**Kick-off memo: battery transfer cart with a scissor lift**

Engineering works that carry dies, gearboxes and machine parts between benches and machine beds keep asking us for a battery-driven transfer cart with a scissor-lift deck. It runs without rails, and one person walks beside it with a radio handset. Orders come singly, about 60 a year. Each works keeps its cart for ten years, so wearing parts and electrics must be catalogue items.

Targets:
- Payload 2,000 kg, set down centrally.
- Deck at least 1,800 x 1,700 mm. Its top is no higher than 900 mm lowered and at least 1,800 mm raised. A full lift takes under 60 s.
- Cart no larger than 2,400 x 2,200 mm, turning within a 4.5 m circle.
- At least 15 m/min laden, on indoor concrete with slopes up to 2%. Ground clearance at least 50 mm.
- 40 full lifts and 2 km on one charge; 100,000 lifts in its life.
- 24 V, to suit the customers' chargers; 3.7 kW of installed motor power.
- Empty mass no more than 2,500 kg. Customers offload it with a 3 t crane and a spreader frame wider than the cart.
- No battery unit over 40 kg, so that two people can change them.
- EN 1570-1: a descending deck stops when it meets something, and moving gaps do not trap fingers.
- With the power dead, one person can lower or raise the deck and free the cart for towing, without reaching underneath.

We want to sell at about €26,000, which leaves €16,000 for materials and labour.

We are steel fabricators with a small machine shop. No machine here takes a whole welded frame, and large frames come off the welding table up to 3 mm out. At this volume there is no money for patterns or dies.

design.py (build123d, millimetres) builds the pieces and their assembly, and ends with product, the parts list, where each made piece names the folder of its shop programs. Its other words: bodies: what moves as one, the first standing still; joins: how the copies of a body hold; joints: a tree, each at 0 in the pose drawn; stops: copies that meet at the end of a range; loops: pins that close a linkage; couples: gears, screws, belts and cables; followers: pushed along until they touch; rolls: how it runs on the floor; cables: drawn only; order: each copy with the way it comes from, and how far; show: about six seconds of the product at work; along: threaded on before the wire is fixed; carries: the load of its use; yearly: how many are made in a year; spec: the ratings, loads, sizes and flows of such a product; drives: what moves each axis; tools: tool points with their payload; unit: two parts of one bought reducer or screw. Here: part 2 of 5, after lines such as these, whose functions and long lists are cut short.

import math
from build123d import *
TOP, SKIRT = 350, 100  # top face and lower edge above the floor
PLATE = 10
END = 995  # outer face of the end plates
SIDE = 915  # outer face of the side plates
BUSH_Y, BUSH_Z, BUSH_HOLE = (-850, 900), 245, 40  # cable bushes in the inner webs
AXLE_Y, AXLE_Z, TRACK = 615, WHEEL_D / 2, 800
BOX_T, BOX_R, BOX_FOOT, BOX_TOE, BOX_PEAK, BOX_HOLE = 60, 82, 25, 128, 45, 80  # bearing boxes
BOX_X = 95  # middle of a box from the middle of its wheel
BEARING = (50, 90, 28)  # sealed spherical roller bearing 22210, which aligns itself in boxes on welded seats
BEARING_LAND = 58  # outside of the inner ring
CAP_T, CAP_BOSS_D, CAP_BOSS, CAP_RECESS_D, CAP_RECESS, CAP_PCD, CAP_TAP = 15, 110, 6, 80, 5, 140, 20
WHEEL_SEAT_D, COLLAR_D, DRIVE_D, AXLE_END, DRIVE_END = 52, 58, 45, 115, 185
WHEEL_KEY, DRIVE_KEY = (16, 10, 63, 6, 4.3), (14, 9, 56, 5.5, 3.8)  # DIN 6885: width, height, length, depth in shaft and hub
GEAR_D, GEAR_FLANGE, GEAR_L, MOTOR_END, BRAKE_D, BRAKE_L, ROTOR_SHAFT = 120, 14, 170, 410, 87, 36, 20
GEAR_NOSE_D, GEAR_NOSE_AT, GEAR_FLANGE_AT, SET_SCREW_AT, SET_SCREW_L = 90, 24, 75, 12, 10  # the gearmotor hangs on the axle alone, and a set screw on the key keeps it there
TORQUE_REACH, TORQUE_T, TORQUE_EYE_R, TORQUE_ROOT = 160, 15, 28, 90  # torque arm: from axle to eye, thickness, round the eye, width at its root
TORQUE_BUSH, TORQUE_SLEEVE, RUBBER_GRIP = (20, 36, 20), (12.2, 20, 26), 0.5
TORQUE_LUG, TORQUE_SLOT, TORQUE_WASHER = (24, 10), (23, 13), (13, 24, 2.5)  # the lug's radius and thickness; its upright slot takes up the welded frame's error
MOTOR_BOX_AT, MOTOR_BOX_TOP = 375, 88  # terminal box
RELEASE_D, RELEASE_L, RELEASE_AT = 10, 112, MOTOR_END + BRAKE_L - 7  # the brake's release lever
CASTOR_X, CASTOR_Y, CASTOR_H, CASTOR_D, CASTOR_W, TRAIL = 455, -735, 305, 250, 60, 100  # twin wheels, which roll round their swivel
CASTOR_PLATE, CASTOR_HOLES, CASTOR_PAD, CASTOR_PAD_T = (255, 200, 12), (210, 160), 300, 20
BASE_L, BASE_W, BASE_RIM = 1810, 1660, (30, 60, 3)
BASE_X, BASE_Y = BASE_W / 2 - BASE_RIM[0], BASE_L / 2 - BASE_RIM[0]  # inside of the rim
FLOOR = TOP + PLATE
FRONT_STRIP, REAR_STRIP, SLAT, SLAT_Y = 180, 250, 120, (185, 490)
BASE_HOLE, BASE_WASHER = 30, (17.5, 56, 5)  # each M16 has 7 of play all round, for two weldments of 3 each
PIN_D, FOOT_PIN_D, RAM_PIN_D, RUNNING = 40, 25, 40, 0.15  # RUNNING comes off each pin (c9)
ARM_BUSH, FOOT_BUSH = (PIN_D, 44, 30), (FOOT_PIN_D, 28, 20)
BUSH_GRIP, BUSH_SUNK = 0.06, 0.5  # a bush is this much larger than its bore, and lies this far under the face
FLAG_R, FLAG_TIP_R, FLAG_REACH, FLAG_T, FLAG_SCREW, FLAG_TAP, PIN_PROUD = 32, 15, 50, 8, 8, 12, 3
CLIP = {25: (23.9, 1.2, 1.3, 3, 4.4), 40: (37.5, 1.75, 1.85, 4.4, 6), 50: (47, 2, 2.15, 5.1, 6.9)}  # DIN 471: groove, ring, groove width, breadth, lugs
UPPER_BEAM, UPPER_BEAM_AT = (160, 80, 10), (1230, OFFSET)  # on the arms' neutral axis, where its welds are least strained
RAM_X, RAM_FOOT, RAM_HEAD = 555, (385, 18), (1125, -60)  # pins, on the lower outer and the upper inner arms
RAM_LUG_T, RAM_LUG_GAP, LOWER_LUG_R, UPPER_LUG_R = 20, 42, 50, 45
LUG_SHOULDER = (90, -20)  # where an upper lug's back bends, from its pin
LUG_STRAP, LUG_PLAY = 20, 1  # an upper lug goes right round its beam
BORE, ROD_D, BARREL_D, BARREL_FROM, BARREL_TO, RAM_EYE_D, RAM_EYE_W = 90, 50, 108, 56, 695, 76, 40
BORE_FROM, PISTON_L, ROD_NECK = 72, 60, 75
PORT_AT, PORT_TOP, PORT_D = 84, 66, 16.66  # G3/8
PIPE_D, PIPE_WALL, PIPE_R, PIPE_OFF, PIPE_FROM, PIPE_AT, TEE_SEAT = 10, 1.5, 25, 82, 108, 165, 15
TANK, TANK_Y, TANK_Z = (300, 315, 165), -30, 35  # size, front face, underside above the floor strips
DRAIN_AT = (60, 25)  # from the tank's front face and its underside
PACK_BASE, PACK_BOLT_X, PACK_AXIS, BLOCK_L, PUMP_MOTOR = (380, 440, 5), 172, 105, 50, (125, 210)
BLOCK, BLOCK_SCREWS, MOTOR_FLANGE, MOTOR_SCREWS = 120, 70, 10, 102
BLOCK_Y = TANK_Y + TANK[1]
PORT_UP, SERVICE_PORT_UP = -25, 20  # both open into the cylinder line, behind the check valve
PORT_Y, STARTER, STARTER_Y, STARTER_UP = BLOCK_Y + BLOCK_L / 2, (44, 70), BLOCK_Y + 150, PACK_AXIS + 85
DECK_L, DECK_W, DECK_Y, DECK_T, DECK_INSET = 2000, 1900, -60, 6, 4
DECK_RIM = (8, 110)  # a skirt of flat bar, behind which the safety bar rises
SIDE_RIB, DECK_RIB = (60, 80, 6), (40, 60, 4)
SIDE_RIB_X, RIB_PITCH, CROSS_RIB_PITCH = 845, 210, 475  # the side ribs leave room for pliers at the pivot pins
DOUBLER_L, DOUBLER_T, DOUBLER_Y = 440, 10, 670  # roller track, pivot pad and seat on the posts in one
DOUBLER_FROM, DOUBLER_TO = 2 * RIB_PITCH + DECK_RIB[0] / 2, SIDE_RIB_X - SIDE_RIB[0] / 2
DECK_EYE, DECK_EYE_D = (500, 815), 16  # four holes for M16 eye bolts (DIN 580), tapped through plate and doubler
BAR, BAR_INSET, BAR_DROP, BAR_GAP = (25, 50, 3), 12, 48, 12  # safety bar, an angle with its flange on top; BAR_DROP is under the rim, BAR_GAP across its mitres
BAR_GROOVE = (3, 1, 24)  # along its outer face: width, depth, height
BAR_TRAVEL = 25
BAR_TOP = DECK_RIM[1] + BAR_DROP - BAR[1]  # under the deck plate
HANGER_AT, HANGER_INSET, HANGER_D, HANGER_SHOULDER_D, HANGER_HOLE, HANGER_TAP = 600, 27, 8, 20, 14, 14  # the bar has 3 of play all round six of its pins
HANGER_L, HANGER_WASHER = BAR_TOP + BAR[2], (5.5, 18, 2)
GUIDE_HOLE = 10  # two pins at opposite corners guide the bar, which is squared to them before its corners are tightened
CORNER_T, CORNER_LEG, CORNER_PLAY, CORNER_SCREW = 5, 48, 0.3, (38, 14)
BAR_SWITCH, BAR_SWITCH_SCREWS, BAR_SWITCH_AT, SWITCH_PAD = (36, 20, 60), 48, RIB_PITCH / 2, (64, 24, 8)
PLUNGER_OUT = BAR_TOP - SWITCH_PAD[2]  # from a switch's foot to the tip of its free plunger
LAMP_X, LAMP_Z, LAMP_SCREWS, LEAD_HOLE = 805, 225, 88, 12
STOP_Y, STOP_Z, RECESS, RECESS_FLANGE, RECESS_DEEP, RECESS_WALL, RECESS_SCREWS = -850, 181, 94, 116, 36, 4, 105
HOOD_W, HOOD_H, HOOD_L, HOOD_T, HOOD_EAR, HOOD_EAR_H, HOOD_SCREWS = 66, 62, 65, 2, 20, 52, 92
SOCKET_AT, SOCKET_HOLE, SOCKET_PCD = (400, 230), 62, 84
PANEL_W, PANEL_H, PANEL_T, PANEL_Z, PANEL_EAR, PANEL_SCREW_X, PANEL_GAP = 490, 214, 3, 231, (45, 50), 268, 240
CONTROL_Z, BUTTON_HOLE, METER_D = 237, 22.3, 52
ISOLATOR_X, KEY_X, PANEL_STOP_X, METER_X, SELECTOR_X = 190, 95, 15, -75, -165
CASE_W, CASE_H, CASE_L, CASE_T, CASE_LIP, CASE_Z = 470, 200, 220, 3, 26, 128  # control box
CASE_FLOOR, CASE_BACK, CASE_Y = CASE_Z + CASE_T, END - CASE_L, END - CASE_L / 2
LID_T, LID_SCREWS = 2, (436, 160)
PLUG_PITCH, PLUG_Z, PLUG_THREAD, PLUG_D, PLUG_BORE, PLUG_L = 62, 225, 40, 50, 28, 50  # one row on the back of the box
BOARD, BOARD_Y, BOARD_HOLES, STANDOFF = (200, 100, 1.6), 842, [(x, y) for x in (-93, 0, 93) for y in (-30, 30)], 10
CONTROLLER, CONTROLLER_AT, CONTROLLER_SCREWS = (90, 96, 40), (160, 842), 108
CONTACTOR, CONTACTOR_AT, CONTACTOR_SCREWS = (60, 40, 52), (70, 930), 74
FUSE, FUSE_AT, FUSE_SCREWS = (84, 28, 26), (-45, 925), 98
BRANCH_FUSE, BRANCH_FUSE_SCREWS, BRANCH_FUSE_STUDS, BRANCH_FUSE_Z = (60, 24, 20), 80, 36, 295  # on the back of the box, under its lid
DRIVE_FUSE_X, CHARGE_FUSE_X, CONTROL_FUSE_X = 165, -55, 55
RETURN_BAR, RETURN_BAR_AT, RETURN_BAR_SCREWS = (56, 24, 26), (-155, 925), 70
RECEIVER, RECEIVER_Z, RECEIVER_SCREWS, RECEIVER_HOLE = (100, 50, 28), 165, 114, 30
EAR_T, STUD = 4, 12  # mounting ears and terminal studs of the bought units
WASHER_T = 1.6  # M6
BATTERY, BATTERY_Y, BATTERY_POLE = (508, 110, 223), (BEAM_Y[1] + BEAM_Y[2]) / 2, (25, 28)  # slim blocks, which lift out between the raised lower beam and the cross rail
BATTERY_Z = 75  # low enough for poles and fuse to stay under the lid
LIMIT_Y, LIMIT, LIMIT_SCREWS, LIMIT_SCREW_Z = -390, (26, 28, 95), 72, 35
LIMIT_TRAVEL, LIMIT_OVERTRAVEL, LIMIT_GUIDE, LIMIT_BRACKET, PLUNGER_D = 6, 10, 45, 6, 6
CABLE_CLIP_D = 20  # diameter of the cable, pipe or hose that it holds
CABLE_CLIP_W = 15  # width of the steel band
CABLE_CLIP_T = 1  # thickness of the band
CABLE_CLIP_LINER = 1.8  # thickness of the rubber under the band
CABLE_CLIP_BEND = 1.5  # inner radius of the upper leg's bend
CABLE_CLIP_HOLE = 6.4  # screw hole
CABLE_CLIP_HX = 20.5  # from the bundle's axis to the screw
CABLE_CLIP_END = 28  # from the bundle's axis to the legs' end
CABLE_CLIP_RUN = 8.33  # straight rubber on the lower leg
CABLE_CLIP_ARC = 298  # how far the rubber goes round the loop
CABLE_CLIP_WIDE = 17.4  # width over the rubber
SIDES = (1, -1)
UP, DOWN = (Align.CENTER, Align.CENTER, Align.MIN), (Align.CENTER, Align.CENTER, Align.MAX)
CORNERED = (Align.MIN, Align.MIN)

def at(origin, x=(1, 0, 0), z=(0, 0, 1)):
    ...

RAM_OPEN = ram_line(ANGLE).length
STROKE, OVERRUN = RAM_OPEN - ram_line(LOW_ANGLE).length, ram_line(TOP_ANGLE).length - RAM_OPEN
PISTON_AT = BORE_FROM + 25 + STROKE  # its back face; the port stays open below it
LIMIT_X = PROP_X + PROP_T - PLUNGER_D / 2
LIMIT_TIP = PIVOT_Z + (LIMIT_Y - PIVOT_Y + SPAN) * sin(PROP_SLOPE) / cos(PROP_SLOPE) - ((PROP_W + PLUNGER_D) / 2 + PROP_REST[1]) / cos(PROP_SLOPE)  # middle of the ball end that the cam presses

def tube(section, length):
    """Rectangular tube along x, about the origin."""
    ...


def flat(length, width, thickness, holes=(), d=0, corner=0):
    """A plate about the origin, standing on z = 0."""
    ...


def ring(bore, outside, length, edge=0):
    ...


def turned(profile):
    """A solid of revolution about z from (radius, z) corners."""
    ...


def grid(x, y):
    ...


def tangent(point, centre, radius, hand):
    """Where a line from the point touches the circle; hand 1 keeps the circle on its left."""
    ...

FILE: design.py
def make_upper_lug():
    """About its pin. It is threaded on the upper beam, bears on its front and top, and is welded to all four walls."""
    face = UPPER_BEAM_AT[0] - UPPER_BEAM[0] / 2 - RAM_HEAD[0]
    top = UPPER_BEAM_AT[1] - UPPER_BEAM[1] / 2 - RAM_HEAD[1]
    back, under = face + UPPER_BEAM[0] + LUG_STRAP, top + UPPER_BEAM[1] + LUG_STRAP
    shoulder, heel, knee = LUG_SHOULDER, (face - LUG_STRAP, under), (face - LUG_STRAP, top)  # the knee leaves room for the rod
    with BuildPart() as lug:
        with BuildSketch() as outline:
            Polygon(tangent(shoulder, (0, 0), UPPER_LUG_R, -1), shoulder, (back, top - LUG_STRAP), (back, under), heel, knee, tangent(knee, (0, 0), UPPER_LUG_R, 1), align=None)
            fillet([v for v in outline.vertices() if v.X > back - 1 or v.Y > top - 1], LUG_STRAP)
            Circle(UPPER_LUG_R)
            Circle(RAM_PIN_D / 2, mode=Mode.SUBTRACT)
            with Locations((face, top)):
                RectangleRounded(UPPER_BEAM[0] + LUG_PLAY, UPPER_BEAM[1] + LUG_PLAY, UPPER_BEAM[2], align=CORNERED, mode=Mode.SUBTRACT)
        extrude(amount=RAM_LUG_T)
    return lug.part


def make_oil_pipe():
    """From a burst valve up along the barrel, then across to the tee."""
    up, across = PIPE_AT - PIPE_FROM, RAM_X - TEE_SEAT
    with BuildPart() as pipe:
        with BuildLine() as path:
            FilletPolyline((0, 0), (up, 0), (up, across), radius=PIPE_R)
        with BuildSketch(Plane.YZ):
            Circle(PIPE_D / 2)
            Circle(PIPE_D / 2 - PIPE_WALL, mode=Mode.SUBTRACT)
        sweep(path=path.line)
    return pipe.part


# ======== Deck

def deck_rim(length):
    """One side of the skirt: its outer face on y = 0, its lower edge on z = 0."""
    with BuildPart() as rim:
        with BuildSketch():
            Trapezoid(length, DECK_RIM[0], 45, align=(Align.CENTER, Align.MIN))
        extrude(amount=DECK_RIM[1])
    return rim.part


def make_deck_end_rim():
    return deck_rim(DECK_W)


def make_deck_side_rim():
    return deck_rim(DECK_L)


def make_side_rib():
    return tube(SIDE_RIB, DECK_L - 2 * DECK_RIM[0])


def make_deck_rib():
    return tube(DECK_RIB, DECK_L - 2 * DECK_RIM[0])


def make_cross_rib():
    return tube(DECK_RIB, RIB_PITCH - DECK_RIB[0])


def make_doubler():
    return flat(DOUBLER_TO - DOUBLER_FROM, DOUBLER_L, DOUBLER_T, [(DECK_EYE[0] - (DOUBLER_FROM + DOUBLER_TO) / 2, DECK_EYE[1] - DOUBLER_Y)], DECK_EYE_D)


def make_deck_plate():  # two halves, butt-welded and ground flush
    half = DECK_W / 2 - DECK_INSET
    return flat(half, DECK_L - 2 * DECK_INSET, DECK_T, [(DECK_EYE[0] - half / 2, k * DECK_EYE[1] - DECK_Y) for k in SIDES], DECK_EYE_D)


def bar_length(side):
    """Along the outer corner of the angle."""
    return side - 2 * BAR_INSET - BAR_GAP * math.sqrt(2)


def bar_section():
    """The outer face is on y = 0, the lower edge on z = 0."""
    (width, height, wall), (wide, deep, high) = BAR, BAR_GROOVE
    return [(0, 0), (wall, 0), (wall, height - wall), (width, height - wall), (width, height), (0, height), (0, high + wide / 2), (deep, high + wide / 2), (deep, high - wide / 2), (0, high - wide / 2)]


def bar_holes(side):
    """Each is (x, y, diameter), in the flange. An end bar has one guide hole."""
    hangers = [(k * HANGER_AT, HANGER_INSET - BAR_INSET, GUIDE_HOLE if (side, k) == (DECK_W, 1) else HANGER_HOLE) for k in SIDES]
    return hangers + [(k * (side / 2 - BAR_INSET - CORNER_SCREW[0]), CORNER_SCREW[1], 5.5) for k in SIDES]


def safety_bar(side):
    with BuildPart() as bar:
        with BuildSketch(Plane.YZ):
            Polygon(*bar_section(), align=None)
        extrude(amount=side / 2, both=True)
        with BuildSketch():
            Trapezoid(bar_length(side), BAR[0], 45, align=(Align.CENTER, Align.MIN))
        extrude(amount=BAR[1], mode=Mode.INTERSECT)
        for x, y, d in bar_holes(side):
            with Locations((x, y)):
                Hole(d / 2)
    return bar.part


def make_end_bar():
    return safety_bar(DECK_W)


def make_side_bar():
    return safety_bar(DECK_L)


def make_bar_corner():
    """A plate under both flanges, its top on z = 0, with a rib that fills the mitre."""
    inside = BAR[2] + CORNER_PLAY
    with BuildPart() as corner:
        with BuildSketch():
            with Locations((inside, inside)):
                Rectangle(CORNER_LEG - inside, BAR[0] - inside, align=CORNERED)
                Rectangle(BAR[0] - inside, CORNER_LEG - inside, align=CORNERED)
            with Locations(CORNER_SCREW, CORNER_SCREW[::-1]):
                Circle(5.5 / 2, mode=Mode.SUBTRACT)
        extrude(amount=-CORNER_T)
        with BuildSketch():
            Rectangle(4 * BAR[0], BAR_GAP - 2 * CORNER_PLAY, rotation=45)
            Rectangle(BAR[0], BAR[0], align=CORNERED, mode=Mode.INTERSECT)
        extrude(amount=BAR[2] - BAR[1])
    return corner.part


def hanger_profile():
    """From the deck plate down. The shoulder ends the safety bar's rise."""
    r, wide, shoulder = HANGER_D / 2, HANGER_SHOULDER_D / 2, BAR_TOP - BAR_TRAVEL
    return [(0, HANGER_L), (r - 0.5, HANGER_L), (r, HANGER_L - 0.5), (r, shoulder), (wide, shoulder), (wide, 0), (0, 0)]


def make_hanger_pin():
    with BuildPart() as pin:
        add(turned(hanger_profile()))
        with Locations((0, 0, HANGER_L)):
            Cylinder(5 / 2, HANGER_TAP, align=DOWN, mode=Mode.SUBTRACT)
            Cylinder(4.2 / 2, HANGER_TAP + 6, align=DOWN, mode=Mode.SUBTRACT)
    return pin.part


def make_switch_pad():
    return flat(*SWITCH_PAD, [(k * BAR_SWITCH_SCREWS / 2, 0) for k in SIDES], 4)


# ======== Control box and fittings

def unit_holes():
    """Where the bought units are bolted to the floor of the control box, from its middle."""
    pairs = [(CONTACTOR_AT, CONTACTOR_SCREWS), (FUSE_AT, FUSE_SCREWS), (RETURN_BAR_AT, RETURN_BAR_SCREWS)]
    spots = [(x + k * apart / 2, y) for (x, y), apart in pairs for k in SIDES]
    spots += [(s * CONTROLLER_AT[0], CONTROLLER_AT[1] + k * CONTROLLER_SCREWS / 2) for s in SIDES for k in SIDES]
    return [(x, y - CASE_Y) for x, y in spots]


def branch_fuse_holes():
    return [(x + k * BRANCH_FUSE_SCREWS / 2, BRANCH_FUSE_Z) for x in (DRIVE_FUSE_X, -DRIVE_FUSE_X, CHARGE_FUSE_X, CONTROL_FUSE_X) for k in SIDES]


def standoff_holes():
    return [(x, BOARD_Y + y - CASE_Y) for x, y in BOARD_HOLES]


def make_control_box():
    with BuildPart() as box:
        with BuildSketch(Plane.XZ):
            with Locations((0, CASE_H / 2)):
                RectangleRounded(CASE_W, CASE_H, 2 * CASE_T)
                RectangleRounded(CASE_W - 2 * CASE_T, CASE_H - 2 * CASE_T, CASE_T, mode=Mode.SUBTRACT)
            with Locations((0, CASE_H)):
                Rectangle(CASE_W - 2 * CASE_LIP, 4 * CASE_T, mode=Mode.SUBTRACT)
        extrude(amount=CASE_L / 2, both=True)
        for spots, d in ((unit_holes(), 5.5), (standoff_holes(), 3)):
            with Locations(*spots):
                Cylinder(d / 2, CASE_T, align=UP, mode=Mode.SUBTRACT)
        with Locations(*[(x, y, CASE_H) for x, y in grid(*LID_SCREWS)]):
            Cylinder(3 / 2, CASE_T, align=DOWN, mode=Mode.SUBTRACT)
    return box.part


def make_box_back():
    with BuildPart() as back:
        with BuildSketch():
            with Locations((0, CASE_Z + CASE_H / 2)):
                RectangleRounded(CASE_W, CASE_H, 2 * CASE_T)
            with Locations((0, PLUG_Z)):
                with GridLocations(PLUG_PITCH, 0, 7, 1):
                    Circle((PLUG_THREAD + 0.5) / 2, mode=Mode.SUBTRACT)
            with Locations((0, RECEIVER_Z)):
                Circle(RECEIVER_HOLE / 2, mode=Mode.SUBTRACT)  # the receiver's leads come straight in
                with GridLocations(RECEIVER_SCREWS, 0, 2, 1):
                    Circle(5.5 / 2, mode=Mode.SUBTRACT)
            with Locations(*branch_fuse_holes()):
                Circle(5.5 / 2, mode=Mode.SUBTRACT)
        extrude(amount=CASE_T)
    return back.part


def make_box_lid():
    return flat(CASE_W - 4, CASE_L - 2, LID_T, grid(*LID_SCREWS), 4, 4)


def make_control_panel():
    with BuildPart() as panel:
        with BuildSketch():
            with Locations((0, PANEL_Z)):
                RectangleRounded(PANEL_W, PANEL_H, 3)
            with Locations((0, CONTROL_Z)):
                RectangleRounded(PANEL_W + 2 * PANEL_EAR[0], PANEL_EAR[1], 10)
                with GridLocations(2 * PANEL_SCREW_X, 0, 2, 1):
                    Circle(11 / 2, mode=Mode.SUBTRACT)
                with Locations(*[(x, 0) for x in (ISOLATOR_X, KEY_X, PANEL_STOP_X, SELECTOR_X)]):
                    Circle(BUTTON_HOLE / 2, mode=Mode.SUBTRACT)  # IEC 60947 22 mm buttons
                with Locations((METER_X, 0)):
                    Circle((METER_D + 0.5) / 2, mode=Mode.SUBTRACT)
        extrude(amount=PANEL_T)
    return panel.part


def make_control_board():
    return flat(*BOARD, BOARD_HOLES, 3.2)


def make_stop_recess():
    """Its flange lies on z = 0, the cup goes down through the side plate."""
    with BuildPart() as recess:
        with BuildSketch():
            RectangleRounded(RECESS_FLANGE, RECESS_FLANGE, 4)
            with GridLocations(RECESS_SCREWS, RECESS_SCREWS, 2, 2):
                Circle(4.5 / 2, mode=Mode.SUBTRACT)
        extrude(amount=RECESS_WALL)
        with BuildSketch():
            RectangleRounded(RECESS, RECESS, 8)
        extrude(amount=-RECESS_DEEP - RECESS_WALL)
        with BuildSketch(Plane.XY.offset(RECESS_WALL)):
            RectangleRounded(RECESS - 2 * RECESS_WALL, RECESS - 2 * RECESS_WALL, 4)
        extrude(amount=-RECESS_DEEP - RECESS_WALL, mode=Mode.SUBTRACT)
        Hole(BUTTON_HOLE / 2)
    return recess.part


def make_sensor_hood():
    """Roof and two sides along z, with an ear on each side that lies on z = 0. All bends have a radius of one thickness."""
    t, side = HOOD_T, HOOD_W / 2
    with BuildPart() as hood:
        with BuildSketch(Plane.XY.offset(2 * t)):
            with Locations((0, -HOOD_H / 2)):
                RectangleRounded(HOOD_W, 2 * HOOD_H, 2 * t)
                RectangleRounded(HOOD_W - 2 * t, 2 * (HOOD_H - t), t, mode=Mode.SUBTRACT)
            Rectangle(HOOD_W, HOOD_H, mode=Mode.INTERSECT)
        extrude(amount=HOOD_L - 2 * t)
        with BuildSketch(Plane.XZ.offset(HOOD_H / 2)):
            with Locations((side + t + HOOD_W / 2, HOOD_L / 2)):
                RectangleRounded(HOOD_W + 4 * t, HOOD_L, 2 * t)
                RectangleRounded(HOOD_W + 2 * t, HOOD_L - 2 * t, t, mode=Mode.SUBTRACT)
            Rectangle(2 * (side + HOOD_EAR), 4 * t, mode=Mode.INTERSECT)
            mirror(about=Plane.YZ)
        extrude(amount=-HOOD_EAR_H)
        with GridLocations(HOOD_SCREWS, 0, 2, 1):
            Hole(4.5 / 2)
    return hood.part


# ======== Bought: screws and small standard parts

def hexagon(across, height):
    with BuildPart() as prism:
        with BuildSketch():
            RegularPolygon(across / 2, 6, major_radius=False)
        extrude(amount=height)
        add(turned([(0, 0), (across / 2, 0), (across, 0.29 * across), (across, height - 0.29 * across), (across / 2, height), (0, height)]) if height > 0.6 * across
            else turned([(0, 0), (across, 0), (across / 2 + 0.7 * height, 0.6 * height), (across / 2, height), (0, height)]), mode=Mode.INTERSECT)
    return prism.part


def shank(d, length):
    return turned([(0, -length), (d / 2 - 0.4, -length), (d / 2, 0.4 - length), (d / 2, 0), (0, 0)])


def hex_bolt(d, length, across, head):
    with BuildPart() as bolt:
        add(hexagon(across, head))
        add(shank(d, length))
    return bolt.part


def socket_screw(d, length, head_d, head, key, button=False):
    with BuildPart() as screw:
        rim = [(head_d / 2, 0.15 * head), (0.44 * head_d, 0.45 * head), (0.25 * head_d + 0.15 * key, head)] if button else [(head_d / 2, 0.9 * head), (head_d / 2 - 0.1 * head, head)]
        add(turned([(0, 0), (head_d / 2, 0), *rim, (0, head)]))
        add(shank(d, length))
        with BuildSketch(Plane.XY.offset(head)):
            RegularPolygon(key / 2, 6, major_radius=False)
        extrude(amount=-0.55 * head, mode=Mode.SUBTRACT)
    return screw.part


def hex_nut(d, across, height):
    with BuildPart() as nut:
        add(hexagon(across, height))
        Hole(d / 2)
    return nut.part


def lock_nut(d, across, height, insert):
    with BuildPart() as nut:
        add(hexagon(across, height))
        add(turned([(0, height), (0.47 * across, height), (0.4 * across, height + insert), (0, height + insert)]))
        Hole(d / 2)
    return nut.part


def circlip(d):
    floor, thick, _, breadth, lug = CLIP[d]
    inner, gap = floor / 2, d / 7
    with BuildPart() as clip:
        with BuildSketch():
            with Locations((0, 0.2 * breadth)):
                Circle(inner + 0.8 * breadth)
            Rectangle(3 * gap, inner + lug, align=(Align.CENTER, Align.MAX))
            Circle(inner + lug, mode=Mode.INTERSECT)
            Circle(inner, mode=Mode.SUBTRACT)
            Rectangle(gap, d, align=(Align.CENTER, Align.MAX), mode=Mode.SUBTRACT)
            with Locations(*[(k * gap, -math.sqrt((inner + lug / 2) ** 2 - gap**2)) for k in SIDES]):
                Circle(1, mode=Mode.SUBTRACT)  # for the pliers
        extrude(amount=thick)
    return clip.part


def parallel_key(width, height, length, *_):
    with BuildPart() as key:
        with BuildSketch():
            SlotOverall(length, width)
        extrude(amount=height)
    return key.part


def make_box_bolt():
    return hex_bolt(16, 70, 24, 10)


def make_box_nut():
    return lock_nut(16, 24, 14.8, 4.8)


def make_box_washer():
    return ring(17, 30, 3)


def make_castor_bolt():
    return hex_bolt(16, 35, 24, 10)


def make_base_bolt():
    return hex_bolt(16, 45, 24, 10)


def make_base_washer():
    return ring(*BASE_WASHER)


def make_torque_bolt():
    return hex_bolt(12, 55, 18, 7.5)


def make_torque_nut():
    return lock_nut(12, 18, 10.8, 3.6)


def make_torque_washer():
    return ring(*TORQUE_WASHER)


def make_torque_bush():
    return ring(TORQUE_BUSH[0], TORQUE_BUSH[1] + RUBBER_GRIP, TORQUE_BUSH[2], 1)


def make_torque_sleeve():
    return ring(*TORQUE_SLEEVE)


def make_set_screw():
    with BuildPart() as screw:
        add(shank(8, SET_SCREW_L))
        with BuildSketch():
            RegularPolygon(4 / 2, 6, major_radius=False)
        extrude(amount=-4, mode=Mode.SUBTRACT)
    return screw.part


def make_weld_nut():
    return hex_nut(16, 24, 13)


def make_shaft_screw():
    return hex_bolt(12, 25, 18, 7.5)


def make_flag_screw():
    return hex_bolt(FLAG_SCREW, 16, 13, 5.3)


def make_pack_screw():
    return hex_bolt(10, 16, 16, 6.4)


def make_battery_bolt():
    return hex_bolt(10, 240, 16, 6.4)


def make_battery_nut():
    return hex_nut(10, 17, 8)


def make_hanger_screw():
    return hex_bolt(5, 12, 8, 3.5)


def make_hanger_washer():
    return ring(*HANGER_WASHER)


def make_beam_screw():
    return socket_screw(6, 12, 10, 6, 5)


def make_beam_washer():
    return ring(6.4, 12, WASHER_T)


def make_cable_clip_band():
    r, b = CABLE_CLIP_D / 2 + CABLE_CLIP_LINER + CABLE_CLIP_T / 2, CABLE_CLIP_BEND + CABLE_CLIP_T / 2  # to the middle of the band: the loop, the upper leg's bend
    zl, zu = r + CABLE_CLIP_T / 2, 1.5 * CABLE_CLIP_T + 0.2
    fall = math.asin((zl - zu - b) / (r + b))
    xb = (r + b) * math.cos(fall)
    deg = math.degrees(fall)
    with BuildPart() as band:
        with BuildLine(Plane.XZ) as path:
            Line((CABLE_CLIP_END, CABLE_CLIP_T / 2), (0, CABLE_CLIP_T / 2))
            CenterArc((0, zl), r, -90, -270 - deg)
            CenterArc((xb, zu + b), b, 180 - deg, 90 + deg)
            Line((xb, zu), (CABLE_CLIP_END, zu))
        with BuildSketch(Plane(origin=(CABLE_CLIP_END, 0, CABLE_CLIP_T / 2), x_dir=(0, 1, 0), z_dir=(-1, 0, 0))):
            Rectangle(CABLE_CLIP_W, CABLE_CLIP_T)
        sweep(path=path.line)
        with Locations((CABLE_CLIP_HX, 0)):
            Cylinder(CABLE_CLIP_HOLE / 2, 10, mode=Mode.SUBTRACT)
        fillet(band.edges().filter_by(Axis.Z).group_by(Axis.X)[-1], 0.4 * CABLE_CLIP_W)  # the legs' rounded ends
    return band.part


def make_cable_clip_liner():
    r = CABLE_CLIP_D / 2 + CABLE_CLIP_LINER  # the band's inside
    zl = r + CABLE_CLIP_T
    with BuildPart() as liner:
        with BuildSketch(Plane.YZ) as channel:  # a channel that grips the band's edges
            with Locations((0, (CABLE_CLIP_T + CABLE_CLIP_LINER - 0.8) / 2)):
                Rectangle(CABLE_CLIP_WIDE, CABLE_CLIP_T + CABLE_CLIP_LINER + 0.8)
            with Locations((0, CABLE_CLIP_T / 2)):
                Rectangle(CABLE_CLIP_W + 0.1, CABLE_CLIP_T + 0.1, mode=Mode.SUBTRACT)
            with Locations((0, -0.5)):
                Rectangle(CABLE_CLIP_W - 4, 1.2, mode=Mode.SUBTRACT)
        extrude(amount=CABLE_CLIP_RUN)
        revolve(channel.sketch, axis=Axis((0, 0, zl), (0, 1, 0)), revolution_arc=CABLE_CLIP_ARC)
        split(bisect_by=Plane.XY)  # the screw presses the lips flat on the face below
    return liner.part


def make_cap_screw():
    return socket_screw(10, 30, 16, 10, 8)


def make_panel_screw():
    return socket_screw(10, 16, 16, 10, 8)


def make_block_screw():
    return socket_screw(10, 60, 16, 10, 8)


def make_motor_screw():
    return socket_screw(6, 20, 10, 6, 5)


def make_rim_screw():
    return socket_screw(8, 80, 14, 4.4, 5, button=True)


def make_corner_screw():
    return socket_screw(8, 25, 14, 4.4, 5, button=True)


def make_rim_nut():
    return lock_nut(8, 13, 6.8, 2.4)


def make_limit_screw():
    return socket_screw(5, 45, 9.5, 2.75, 3, button=True)


def make_through_screw():
    return socket_screw(5, 16, 9.5, 2.75, 3, button=True)


def make_through_nut():
    return lock_nut(5, 8, 4.7, 1.5)


def make_lid_screw():
    return make_board_screw()


def make_unit_screw():
    return socket_screw(5, 10, 9.5, 2.75, 3, button=True)


def make_fitting_screw():
    return socket_screw(4, 10, 7.6, 2.2, 2.5, button=True)


def make_board_screw():
    return socket_screw(3, 6, 5.7, 1.65, 2, button=True)


def make_standoff():
    with BuildPart() as standoff:
        add(hexagon(5.5, STANDOFF))
        add(shank(3, 6))
        with Locations((0, 0, STANDOFF)):
            Cylinder(3 / 2, 6, align=DOWN, mode=Mode.SUBTRACT)
    return standoff.part


def make_axle_circlip():
    return circlip(BEARING[0])


def make_centre_circlip():
    return circlip(PIN_D)


def make_foot_circlip():
    return circlip(FOOT_PIN_D)


def make_cylinder_circlip():
    return circlip(RAM_PIN_D)


def make_wheel_key():
    return parallel_key(*WHEEL_KEY)


def make_drive_key():
    return parallel_key(*DRIVE_KEY)


def make_arm_bush():
    return ring(ARM_BUSH[0], ARM_BUSH[1] + BUSH_GRIP, ARM_BUSH[2], 0.4)


def make_foot_bush():
    return ring(FOOT_BUSH[0], FOOT_BUSH[1] + BUSH_GRIP, FOOT_BUSH[2], 0.3)


def make_bearing_outer_ring():
    return ring(BEARING_LAND + 0.2, BEARING[1], BEARING[2], 1)


def make_bearing_inner_ring():
    return ring(BEARING[0], BEARING_LAND, BEARING[2], 0.6)


def make_grease_nipple():
    with BuildPart() as nipple:
        add(hexagon(11, 3))
        add(shank(10, 5.5))
        add(turned([(0, 3), (3, 3), (2.45, 4.4), (2.45, 5.8), (3.25, 6.8), (3.25, 7.9), (1.6, 10.5), (0, 10.5)]))
    return nipple.part


# ======== Bought: gearmotor. z = 0 is the face of the inner bearing box, z runs inboard, y is up

SLEEVE, GEAR_ROOM, SUN_AT, GAP = 70, 104, 112, 0.05
GEAR_ROOM_AT = GEAR_FLANGE_AT + GEAR_FLANGE


def make_reducer_case():
    bore, nose, body = SLEEVE / 2 + GAP, GEAR_NOSE_D / 2, GEAR_D / 2
    with BuildPart() as case:
        add(turned([(bore, GEAR_NOSE_AT), (nose, GEAR_NOSE_AT), (nose, GEAR_FLANGE_AT), (BOX_R, GEAR_FLANGE_AT), (BOX_R, GEAR_ROOM_AT), (body, GEAR_ROOM_AT), (body, GEAR_L),
                    (ROTOR_SHAFT / 2 + GAP, GEAR_L), (ROTOR_SHAFT / 2 + GAP, GEAR_L - 10), (GEAR_ROOM / 2, GEAR_L - 10), (GEAR_ROOM / 2, GEAR_ROOM_AT), (bore, GEAR_ROOM_AT)]))
        with PolarLocations(CAP_PCD / 2, 3, 270):
            Hole(11 / 2)
    return case.part


def make_reducer_output():
    """The hollow output shaft with its planet carrier."""
    mouth, floor = AXLE_END - BOX_X - BOX_T / 2, DRIVE_END - BOX_X - BOX_T / 2 + 2
    with BuildPart() as output:
        add(turned([(DRIVE_D / 2, mouth + 1), (DRIVE_D / 2 + 1, mouth), (SLEEVE / 2, mouth), (SLEEVE / 2, GEAR_ROOM_AT + 0.2), (GEAR_ROOM / 2 - 1, GEAR_ROOM_AT + 0.2), (GEAR_ROOM / 2 - 1, GEAR_L - 10.2),
                    (ROTOR_SHAFT / 2 + 0.5, GEAR_L - 10.2), (ROTOR_SHAFT / 2 + 0.5, SUN_AT - 1), (0, SUN_AT - 1), (0, floor), (DRIVE_D / 2, floor)]))
        with Locations((0, 0, mouth)):
            Box(DRIVE_KEY[0], DRIVE_D / 2 + DRIVE_KEY[4], floor - mouth, align=(Align.CENTER, Align.MIN, Align.MIN), mode=Mode.SUBTRACT)
        with Locations(at((0, 0, SET_SCREW_AT), z=(0, 1, 0))):
            Cylinder(8 / 2, SLEEVE, align=UP, mode=Mode.SUBTRACT)  # M8
    return output.part


def make_motor_stator():
    shaft, body, room = ROTOR_SHAFT / 2 + GAP, GEAR_D / 2, 43
    with BuildPart() as stator:
        add(turned([(shaft, GEAR_L), (body, GEAR_L), (body, GEAR_L + 20), (body - 3, GEAR_L + 20), (body - 3, MOTOR_END - 65), (body, MOTOR_END - 65), (body, MOTOR_END), (shaft, MOTOR_END),
                    (shaft, MOTOR_END - 25), (room, MOTOR_END - 25), (room, GEAR_L + 25), (shaft, GEAR_L + 25)]))
        with Locations((0, body - 10, MOTOR_BOX_AT)):
            Box(60, MOTOR_BOX_TOP - body + 10, 56, align=(Align.CENTER, Align.MIN, Align.CENTER))  # terminal box of armature and brake
    return stator.part


def make_motor_rotor():
    """Sun gear, armature and commutator on one shaft."""
    shaft, start = ROTOR_SHAFT / 2, GEAR_L + 25.2
    return turned([(0, SUN_AT), (shaft, SUN_AT), (shaft, start), (42, start), (42, MOTOR_END - 70), (25, MOTOR_END - 70), (25, MOTOR_END - 25.2), (shaft, MOTOR_END - 25.2), (shaft, MOTOR_END + 20), (0, MOTOR_END + 20)])

def make_brake_body():
    with BuildPart() as body:
        add(turned([(33, MOTOR_END), (BRAKE_D / 2, MOTOR_END), (BRAKE_D / 2, MOTOR_END + BRAKE_L - 1), (BRAKE_D / 2 - 1, MOTOR_END + BRAKE_L), (0, MOTOR_END + BRAKE_L), (0, MOTOR_END + 22),
                    (16, MOTOR_END + 22), (16, MOTOR_END + 6.4), (33, MOTOR_END + 6.4)]))
        with Locations(at((0, 0, RELEASE_AT), z=(0, 1, 0))):
            Cylinder(RELEASE_D / 2, RELEASE_L, align=UP)
    return body.part


def make_brake_disc():
    shaft = ROTOR_SHAFT / 2
    return turned([(shaft, MOTOR_END + 0.2), (31, MOTOR_END + 0.2), (31, MOTOR_END + 6.2), (15, MOTOR_END + 6.2), (15, MOTOR_END + 18), (shaft, MOTOR_END + 18)])


# ======== Bought: castor. The top of its plate is z = 0, and the wheel trails at +y

CASTOR_AXLE = (0, TRAIL, CASTOR_D / 2 - CASTOR_H)
RACE_D, KINGPIN, FORK_TOP, FORK_GAP, FORK_LEG = 180, 40, (24, 40), 134, 10
CASTOR_CROWN, CASTOR_SPACER = 2, 4
CASTOR_HUB = (FORK_GAP - CASTOR_SPACER) / 2  # room for each wheel


def make_castor_plate():
    with BuildPart() as plate:
        with BuildSketch():
            RectangleRounded(*CASTOR_PLATE[:2], 15)
            with GridLocations(*CASTOR_HOLES, 2, 2):
                Circle(17.5 / 2, mode=Mode.SUBTRACT)
        extrude(amount=-CASTOR_PLATE[2])
        Cylinder(RACE_D / 2, FORK_TOP[0], align=DOWN)
        Cylinder(KINGPIN / 2, FORK_TOP[1] + 1, align=DOWN)
        with Locations((0, 0, -FORK_TOP[1] - 0.2)):
            Cylinder(KINGPIN / 2 + 10, 8, align=DOWN)
    return plate.part


def make_castor_fork():
    eye = CASTOR_AXLE[1:]
    with BuildPart() as fork:
        with Locations((0, 0, -FORK_TOP[1])):
            add(ring(KINGPIN + 0.1, RACE_D, FORK_TOP[1] - FORK_TOP[0] - 0.05))
        with BuildSketch(Plane.YZ.offset(FORK_GAP / 2), Plane.YZ.offset(-FORK_GAP / 2 - FORK_LEG)):
            front, rear = (-46, -FORK_TOP[1]), (46, -FORK_TOP[1])
            Polygon(front, tangent(front, eye, 30, 1), tangent(rear, eye, 30, -1), rear, align=None)
            with Locations(eye):
                Circle(30)
        extrude(amount=FORK_LEG)
        with Locations(at(CASTOR_AXLE, (0, 1, 0), (1, 0, 0))):
            Cylinder(25 / 2, FORK_GAP + 2 * FORK_LEG + 6)
            Cylinder(40 / 2, CASTOR_SPACER)
    return fork.part


def make_castor_wheel():
    shoulder, side = CASTOR_D / 2 - CASTOR_CROWN, CASTOR_W / 2
    with BuildPart() as wheel:
        with BuildSketch(Plane.XZ) as section:
            with BuildLine():
                Polyline((shoulder, side), (0, side), (0, -side), (shoulder, -side))
                ThreePointArc((shoulder, -side), (CASTOR_D / 2, 0), (shoulder, side))
            make_face()
            fillet(section.vertices().group_by(Axis.X)[-1], 6)
        revolve(axis=Axis.Z)
        Cylinder(35, CASTOR_HUB - 0.4)
        Hole(25.1 / 2)
    return wheel.part


# ======== Bought: hydraulics

def make_cylinder_barrel():
    with BuildPart() as barrel:
        Cylinder(RAM_EYE_D / 2, RAM_EYE_W)
        Box(BARREL_FROM + 2, 0.85 * RAM_EYE_D, RAM_EYE_W, align=(Align.MIN, Align.CENTER, Align.CENTER))
        Hole(RAM_PIN_D / 2 + 0.03)
        with Locations(at((PORT_AT, 0, 0), z=(0, 1, 0))):
            Cylinder(14, PORT_TOP, align=UP)
        gland = PISTON_AT + PISTON_L + OVERRUN  # a stop tube ends the stroke
        with Locations(Plane.YZ):
            add(turned([(0, BARREL_FROM), (BARREL_D / 2 - 6, BARREL_FROM), (BARREL_D / 2, BARREL_FROM + 6), (BARREL_D / 2, BARREL_TO - 2), (BARREL_D / 2 - 2, BARREL_TO), (0, BARREL_TO)]))
            add(turned([(0, BORE_FROM), (BORE / 2, BORE_FROM), (BORE / 2, gland), (ROD_D / 2 + GAP, gland), (ROD_D / 2 + GAP, BARREL_TO), (0, BARREL_TO)]), mode=Mode.SUBTRACT)
        with Locations(at((PORT_AT, PORT_TOP, 0), z=(0, 1, 0))):
            Cylinder(PORT_D / 2, 14, align=DOWN, mode=Mode.SUBTRACT)
            Cylinder(4, PORT_TOP, align=DOWN, mode=Mode.SUBTRACT)
    return barrel.part


def make_cylinder_rod():
    with BuildPart() as rod:
        with Locations(Plane.YZ):
            add(turned([(0, PISTON_AT), (BORE / 2 - GAP, PISTON_AT), (BORE / 2 - GAP, PISTON_AT + PISTON_L), (ROD_D / 2, PISTON_AT + PISTON_L), (ROD_D / 2, RAM_OPEN), (0, RAM_OPEN)]))
        with Locations((RAM_OPEN, 0, RAM_EYE_W / 2 + ROD_D / 2), (RAM_OPEN, 0, -RAM_EYE_W / 2 - ROD_D / 2)):
            Box(2 * ROD_NECK, ROD_D, ROD_D, mode=Mode.SUBTRACT)
        with Locations((RAM_OPEN, 0)):
            Cylinder(RAM_EYE_D / 2, RAM_EYE_W)
            Hole(RAM_PIN_D / 2 + 0.03)
    return rod.part


def make_burst_valve():
    """An adjustable elbow that stands on the port at z = 0, with a cutting-ring socket toward +x."""
    high, seat = PIPE_OFF - PORT_TOP, PIPE_FROM - PORT_AT
    with BuildPart() as valve:
        add(shank(PORT_D, 12))
        add(hexagon(22, high + 11))
        with Locations(Plane.YZ * Pos(0, high)):
            Cylinder(8, seat, align=UP)
            with Locations((0, 0, seat - 3)):
                add(hexagon(19, 15))
            with Locations((0, 0, seat)):
                Cylinder(PIPE_D / 2, 12, align=UP, mode=Mode.SUBTRACT)
            Cylinder(PIPE_D / 2 - PIPE_WALL, seat, align=UP, mode=Mode.SUBTRACT)
        with Locations((0, 0, high)):
            Cylinder(PIPE_D / 2 - PIPE_WALL, high + 12, align=DOWN, mode=Mode.SUBTRACT)
    return valve.part


def make_pipe_tee():
    """The run lies along z, the hose leaves toward -y."""
    with BuildPart() as tee:
        Box(18, 18, 18)
        ends = (Plane.XY, Plane.YX, Plane.XZ)
        with Locations(*ends):
            Cylinder(8, TEE_SEAT, align=UP)
            with Locations((0, 0, TEE_SEAT - 3)):
                add(hexagon(19, 15))
        Cylinder(PIPE_D / 2 - PIPE_WALL, 2 * TEE_SEAT, mode=Mode.SUBTRACT)
        with Locations(ends[2]):
            Cylinder(3, TEE_SEAT + 12, align=UP, mode=Mode.SUBTRACT)
        with Locations(*[end.offset(TEE_SEAT) for end in ends[:2]]):
            Cylinder(PIPE_D / 2, 12, align=UP, mode=Mode.SUBTRACT)
    return tee.part


def make_oil_tank():
    """On the base plate of the power pack."""
    with BuildPart() as tank:
        with Locations((0, TANK_Y + TANK[1] / 2, TANK_Z)):
            Box(*TANK, align=UP)
            fillet(tank.edges().filter_by(Axis.Y), 5)
            with Locations((0, 0, 3)):
                Box(*[size - 6 for size in TANK], align=UP, mode=Mode.SUBTRACT)
        with Locations((-90, TANK_Y + 70, TANK_Z + TANK[2])):
            Cylinder(15, 18, align=UP)  # filler and breather
            Cylinder(4, 40, mode=Mode.SUBTRACT)
        with Locations(Plane.YZ * Pos(TANK_Y + DRAIN_AT[0], TANK_Z + DRAIN_AT[1], TANK[0] / 2)):
            add(hexagon(22, 9))  # drain plug
        with Locations((0, sum(SLAT_Y) / 2)):
            add(flat(*PACK_BASE, grid(2 * PACK_BOLT_X, SLAT_Y[1] - SLAT_Y[0]), 11, 10))
        with Locations((0, PORT_Y)):
            Box(100, BLOCK_L, PACK_AXIS - BLOCK / 2, align=UP)
            with GridLocations(BLOCK_SCREWS, 0, 2, 1):
                Cylinder(11 / 2, PACK_AXIS - BLOCK / 2, align=UP, mode=Mode.SUBTRACT)
        with Locations((0, SLAT_Y[0])):
            Box(TANK[0] - 40, 40, TANK_Z, align=UP)
    return tank.part


def make_valve_block():
    """Its gear pump stands in the tank; check, relief and flow valves lie inside, the lowering solenoid on top and two ports on the right."""
    with BuildPart() as block:
        with Locations((0, PORT_Y, PACK_AXIS)):
            Box(BLOCK, BLOCK_L, BLOCK)
            with Locations(*[(k * BLOCK_SCREWS / 2, 0, -BLOCK / 2) for k in SIDES]):
                Cylinder(10 / 2, 20, align=UP, mode=Mode.SUBTRACT)
            with Locations(*[at((x, BLOCK_L / 2, z), z=(0, 1, 0)) for x, z in grid(MOTOR_SCREWS, MOTOR_SCREWS)]):
                Cylinder(6 / 2, 14, align=DOWN, mode=Mode.SUBTRACT)
            with Locations((30, 0, BLOCK / 2)):
                Cylinder(18, 45, align=UP)
            with Locations(*[Plane.YZ * Pos(0, up, BLOCK / 2) for up in (PORT_UP, SERVICE_PORT_UP)], Plane.ZY * Pos(20, 0, BLOCK / 2)):
                add(hexagon(22, 24))
    return block.part


def make_pump_motor():
    """With its starting contactor on top."""
    with BuildPart() as motor:
        with Locations(at((0, BLOCK_Y + BLOCK_L, PACK_AXIS), z=(0, 1, 0))):
            Cylinder(PUMP_MOTOR[0] / 2, PUMP_MOTOR[1], align=UP)
        fillet(motor.edges().group_by(Axis.Y)[-1], 14)
        with Locations(at((0, BLOCK_Y + BLOCK_L, PACK_AXIS), z=(0, 1, 0))):
            add(flat(BLOCK, BLOCK, MOTOR_FLANGE, grid(MOTOR_SCREWS, MOTOR_SCREWS), 6.6, 9))
        with Locations(at((0, STARTER_Y, STARTER_UP), z=(0, 1, 0))):
            Cylinder(STARTER[0] / 2, STARTER[1], align=UP)
            with GridLocations(22, 0, 2, 1):
                Cylinder(4, STARTER[1] + STUD, align=UP)
            with Locations((0, STARTER[0] / 2, 20)):
                Box(30, 20, 30, align=UP)
    return motor.part


# ======== Bought: electrics

def eared_unit(size, screws, studs=(), hole=5.5):
    """A case on z = 0 with a mounting ear at each end of its x, and terminal studs on top."""
    with BuildPart() as unit:
        Box(*size, align=UP)
        fillet(unit.edges().filter_by(Axis.Z), 3)
        add(flat(screws + 12, min(size[1], 24), EAR_T, [(k * screws / 2, 0) for k in SIDES], hole, 4))
        if studs:
            with Locations(*[(x, y, size[2]) for x, y in studs]):
                Cylinder(4, STUD, align=UP)
    return unit.part


def make_motor_controller():
    return eared_unit((CONTROLLER[1], CONTROLLER[0], CONTROLLER[2]), CONTROLLER_SCREWS)


def make_main_contactor():
    return eared_unit(CONTACTOR, CONTACTOR_SCREWS, [(-15, 0), (15, 0)])


def make_main_fuse():
    return eared_unit(FUSE, FUSE_SCREWS, [(-30, 0), (30, 0)])


def branch_fuse():
    return eared_unit(BRANCH_FUSE, BRANCH_FUSE_SCREWS, [(k * BRANCH_FUSE_STUDS / 2, 0) for k in SIDES])


def make_battery_fuse():
    return branch_fuse()


def make_drive_fuse():
    return branch_fuse()


def make_charge_fuse():
    return branch_fuse()


def make_control_fuse():
    return branch_fuse()


def box_socket():
    """The flange lies on z = 0, with a thread behind it for the nut and one in front for the plug."""
    bore, neck = PLUG_BORE / 2, PLUG_THREAD / 2
    return turned([(bore, -14), (neck - 1, -14), (neck, -13), (neck, 0), (PLUG_D / 2, 0), (PLUG_D / 2, 4), (neck, 4), (neck, 17), (neck - 1, 18), (bore, 18)])


def box_plug():
    """Coupling ring, shell and cable gland, as they lie on the socket."""
    bore, neck = PLUG_BORE / 2, PLUG_THREAD / 2
    return turned([(neck, 6), (PLUG_D / 2, 6), (PLUG_D / 2, 26), (neck, 28), (neck, PLUG_L - 3), (neck - 3, PLUG_L), (bore, PLUG_L), (bore, 18), (neck, 18)])


def make_power_socket():
    return box_socket()


def make_power_plug():
    return box_plug()


def make_drive_socket():
    return box_socket()


def make_drive_plug():
    return box_plug()


def make_signal_socket():
    return box_socket()


def make_signal_plug():
    return box_plug()


def make_socket_nut():
    return ring(PLUG_THREAD, PLUG_D, 6, 0.5)


def make_lowering_knob():
    """Its collar lies on the rear plate at z = 0."""
    return turned([(0, -16), (8, -16), (8, 0), (11, 0), (11, 4), (4, 4), (4, 13), (20, 15), (20, 20), (17, 22), (0, 22)])


def make_brake_release():
    """A T-handle, so that the hand can tell it from the lowering knob."""
    with BuildPart() as handle:
        add(turned([(0, -16), (8, -16), (8, 0), (11, 0), (11, 4), (4, 4), (4, 22), (0, 22)]))
        with Locations(Plane.YZ * Pos(0, 20)):
            Cylinder(6, 70)
    return handle.part


def make_service_coupling():
    return turned([(0, -16), (8, -16), (8, 0), (11, 0), (11, 6), (8, 6), (8, 10), (10, 10), (10, 21), (9, 22), (0, 22)])


def make_pendant_socket():
    return turned([(0, -16), (8, -16), (8, 0), (11, 0), (11, 4), (10, 4), (10, 16), (9, 17), (0, 17)])


def make_fitting_nut():
    return hex_nut(16, 22, 4)


def make_return_bar():
    return eared_unit(RETURN_BAR, RETURN_BAR_SCREWS, [(-18, 0), (0, 0), (18, 0)])


def make_radio_receiver():
    with BuildPart() as receiver:
        add(eared_unit(RECEIVER, RECEIVER_SCREWS))
        with Locations((-30, -10, RECEIVER[2])):
            Cylinder(4, 90, align=UP)  # aerial
    return receiver.part


def make_battery():
    with BuildPart() as battery:
        Box(*BATTERY, align=UP)
        fillet(battery.edges().filter_by(Axis.X).group_by(Axis.Z)[0], 8)
        with Locations(*[(BATTERY[0] / 2 - BATTERY_POLE[0], k * BATTERY_POLE[1], BATTERY[2]) for k in SIDES]):
            Cylinder(9, 17, align=UP)
    return battery.part


def button_neck(collar, high):
    """The collar on the panel at z = 0, and the M22 x 1.5 neck behind it."""
    return turned([(0, -13), (11, -13), (11, 0), (collar / 2, 0), (collar / 2, high - 1.5), (collar / 2 - 1.5, high), (0, high)])


def mushroom(d, low, high):
    with BuildPart() as head:
        with Locations((0, 0, high)):
            Cylinder(d / 2, 19, align=DOWN)
        fillet(head.edges().group_by(Axis.Z)[-1], 9)
        with Locations((0, 0, low)):
            Cylinder(9, high - low - 10, align=UP)
    return head.part


def contact_block(width, height, deep):
    with BuildPart() as block:
        with Locations((0, 0, -13)):
            Box(width, height, deep - 13, align=DOWN)
        fillet(block.edges().filter_by(Axis.Z), 2)
    return block.part


def make_stop_collar():
    return button_neck(29.5, 11)


def make_stop_head():
    return mushroom(40, 11, 39)


def make_stop_contacts():
    return contact_block(30, 38, 47)


def make_isolator_collar():
    return button_neck(30, 30)


def make_isolator_knob():
    return mushroom(60, 30, 62)


def make_isolator_body():
    with BuildPart() as body:
        add(contact_block(60, 60, 80))
        with Locations((15, 0, -80), (-15, 0, -80)):
            Cylinder(4, STUD, align=DOWN)
    return body.part


def make_key_switch():
    with BuildPart() as switch:
        add(button_neck(30, 9))
        with BuildSketch(Plane.YZ):
            with Locations((0, 12)):
                Rectangle(8, 10)
            with Locations((0, 26)):
                RectangleRounded(24, 20, 7)
        extrude(amount=1, both=True)
    return switch.part


def make_key_contacts():
    return contact_block(30, 40, 45)


def make_selector():
    with BuildPart() as selector:
        add(button_neck(30, 12))
        with BuildSketch(Plane.XY.offset(12)):
            SlotOverall(34, 8, rotation=60)
        extrude(amount=14)
    return selector.part


def make_selector_contacts():
    return contact_block(30, 40, 45)


def make_button_nut():
    return hex_nut(22, 27, 3)


def make_battery_meter():
    return turned([(0, -50), (METER_D / 2, -50), (METER_D / 2, 0), (30, 0), (30, 4), (28, 7), (24, 7), (24, 5), (0, 5)])


def make_meter_nut():
    return ring(METER_D, 62, 10, 0.5)


def make_charging_socket():
    with BuildPart() as socket:
        add(turned([(0, -50), (30, -50), (30, 0), (50, 0), (50, 3), (34, 3), (34, 14), (30, 18), (0, 18)]))
        with PolarLocations(SOCKET_PCD / 2, 4, 45):
            Hole(5.5 / 2)
    return socket.part


def make_lamp_base():
    with BuildPart() as base:
        with BuildSketch() as outline:
            Polygon((0, -58), (29, -28), (29, 28), (0, 58), (-29, 28), (-29, -28), align=None)
            fillet(outline.vertices(), 12)
            with GridLocations(0, LAMP_SCREWS, 1, 2):
                Circle(4.5 / 2, mode=Mode.SUBTRACT)
        extrude(amount=4)
        with BuildSketch():
            SlotOverall(76, 56, rotation=90)
        extrude(amount=12)
    return base.part


def make_lamp_lens():
    with BuildPart() as lens:
        with BuildSketch(Plane.XY.offset(12)):
            SlotOverall(74, 52, rotation=90)
        extrude(amount=40, taper=5)
        fillet(lens.edges().group_by(Axis.Z)[-1], 12)
    return lens.part


def make_obstacle_sensor():
    with BuildPart() as sensor:
        Box(26, 46, 58, align=UP)
        fillet(sensor.edges().filter_by(Axis.Z), 3)
        add(shank(18, 28))
    return sensor.part


def make_sensor_window():
    with BuildPart() as window:
        with BuildSketch(Plane.XY.offset(58)):
            SlotOverall(34, 14, rotation=90)
        extrude(amount=1.5)
    return window.part


def make_sensor_nut():
    return hex_nut(18, 24, 4)


def make_limit_switch():
    """Its bracket lies against the rim on x = 0; z = 0 is the floor strip."""
    with BuildPart() as switch:
        with Locations((0, 0, 2)):
            Box(*LIMIT, align=(Align.MAX, Align.CENTER, Align.MIN))
            Box(LIMIT_BRACKET, LIMIT_SCREWS + 16, 44, align=(Align.MAX, Align.CENTER, Align.MIN))
        with Locations(*[Plane.YZ * Pos(k * LIMIT_SCREWS / 2, LIMIT_SCREW_Z - PLATE) for k in SIDES]):
            Hole(5.5 / 2)
        with Locations((LIMIT_X - BASE_X, 0, 2 + LIMIT[2])):
            Cylinder(PLUNGER_D / 2 + 0.05, LIMIT_GUIDE, align=DOWN, mode=Mode.SUBTRACT)
            with Locations((0, 0, -LIMIT_GUIDE)):
                Cylinder(PLUNGER_D / 2 + 1.2, LIMIT_TRAVEL + 2 + LIMIT_OVERTRAVEL, align=DOWN, mode=Mode.SUBTRACT)
    return switch.part


def plunger(length):
    """A ball end at the origin, the stem down z, and a collar that keeps it in its switch."""
    with BuildPart() as stem:
        Sphere(PLUNGER_D / 2)
        Cylinder(PLUNGER_D / 2, length, align=DOWN)
        with Locations((0, 0, -length)):
            Cylinder(PLUNGER_D / 2 + 1, 2, align=UP)
    return stem.part


def make_limit_plunger():
    return plunger(LIMIT_TIP - FLOOR - LIMIT[2] - 2 + LIMIT_GUIDE + LIMIT_TRAVEL + 2)


def make_bar_switch():
    with BuildPart() as switch:
        add(eared_unit(BAR_SWITCH, BAR_SWITCH_SCREWS, hole=4.5))
        with Locations((0, 0, BAR_SWITCH[2])):
            Cylinder(PLUNGER_D / 2 + 0.05, 10, align=DOWN, mode=Mode.SUBTRACT)
            with Locations((0, 0, -10)):
                Cylinder(PLUNGER_D / 2 + 1.2, BAR_TRAVEL + 2, align=DOWN, mode=Mode.SUBTRACT)
    return switch.part


def make_bar_plunger():
    return plunger(PLUNGER_OUT - PLUNGER_D / 2 - BAR_SWITCH[2] + 12)


def make_down_switch():
    return make_bar_switch()


def make_down_plunger():
    return make_bar_plunger()


def grommet(hole, wall):
    r = hole / 2
    return turned([(r - 4, -2.2), (r + 4, -2.2), (r + 4, 0), (r, 0), (r, wall), (r + 4, wall), (r + 4, wall + 2.2), (r - 4, wall + 2.2)])


def make_web_grommet():
    return grommet(BUSH_HOLE, PLATE)


# ======== Where the copies go. Of a pair, the right one or the front one comes first

def lengthwise(x, y=0, z=0):
    """For a plate or tube whose x runs along the cart, and whose y is up."""
    return at((x, y, z), (0, 1, 0), (1, 0, 0))


def front(x, z, y=-END):
    return at((x, y, z), (1, 0, 0), (0, -1, 0))


def rear(x, z, y=END):
    return at((x, y, z), (-1, 0, 0), (0, 1, 0))


def flank(s, y, z):
    return at((s * SIDE, y, z), (0, s, 0), (s, 0, 0))


def around(width, length, z, y=0):
    """The front, rear, right and left sides of a frame."""
    return [at((0, y - k * length / 2, z), (k, 0, 0)) for k in SIDES] + [at((s * width / 2, y, z), (0, s, 0)) for s in SIDES]


def on_arm(frame, x, spot=(0, 0), way=0):
    """At this spot of an arm's side view and this x of the cart; way turns its z toward +x or -x."""
    plane = Plane(frame * Pos(*spot))
    return at((x, plane.origin.Y, plane.origin.Z), plane.x_dir, (way, 0, 0) if way else plane.z_dir)


def between_arms(frame, spot):
    return frame * at((*spot, 0), (0, 0, 1), (0, 1, 0))


def handed(s, x, y, z, thickness, k=1):
    """A plate that lies on z, turned over as far as it takes to mirror it for the left (s = -1) or the front (k = -1)."""
    return at((s * x, k * y, z + thickness / 2), (s, 0, 0), (0, 0, s * k)) * Pos(0, 0, -thickness / 2)


def seat(x, k):
    """The rear (k = 1) or front leg of a V seat."""
    return at((x, AXLE_Y, AXLE_Z), (0, k, -1), (k, 0, 0))


def clipped(pin, d, grip):
    """A circlip in the groove that starts at this depth under a pin's zero."""
    return pin * Pos(0, 0, -grip - (CLIP[d][2] - CLIP[d][1]) / 2) * FLIP


FLIP, QUARTER = Rot(180, 0, 0), Rot(0, 0, 90)
WHEELS = [at((s * TRACK, AXLE_Y, AXLE_Z), (0, 0, 1), (s, 0, 0)) for s in SIDES]
BOXES = [at((s * TRACK + d * (BOX_X - BOX_T / 2), AXLE_Y, AXLE_Z), (0, d, 1), (d, 0, 0)) for s in SIDES for d in (s, -s)]  # outer, then inner
BOX_FACES = [box * Pos(0, 0, BOX_T) * Rot(0, 0, -45) for box in BOXES]
CAPS, GEARMOTORS = BOX_FACES[::2], BOX_FACES[1::2]
TORQUE_EYES = [motor * Pos(0, TORQUE_REACH, GEAR_FLANGE_AT - TORQUE_T / 2) for motor in GEARMOTORS]
TORQUE_WASHERS = [eye * Pos(0, 0, TORQUE_SLEEVE[2] / 2 + TORQUE_LUG[1]) for eye in TORQUE_EYES]
KEY_TOP = DRIVE_D / 2 - DRIVE_KEY[3] + DRIVE_KEY[1]
SEATS = [seat(s * (TRACK + d * BOX_X), k) for s in SIDES for d in SIDES for k in SIDES]
CASTORS = [Pos(s * CASTOR_X, CASTOR_Y, CASTOR_H) for s in SIDES]
BATTERY_TOP = BATTERY_Z + BATTERY[2]
BASE_RIMS = around(BASE_W, BASE_L, TOP)
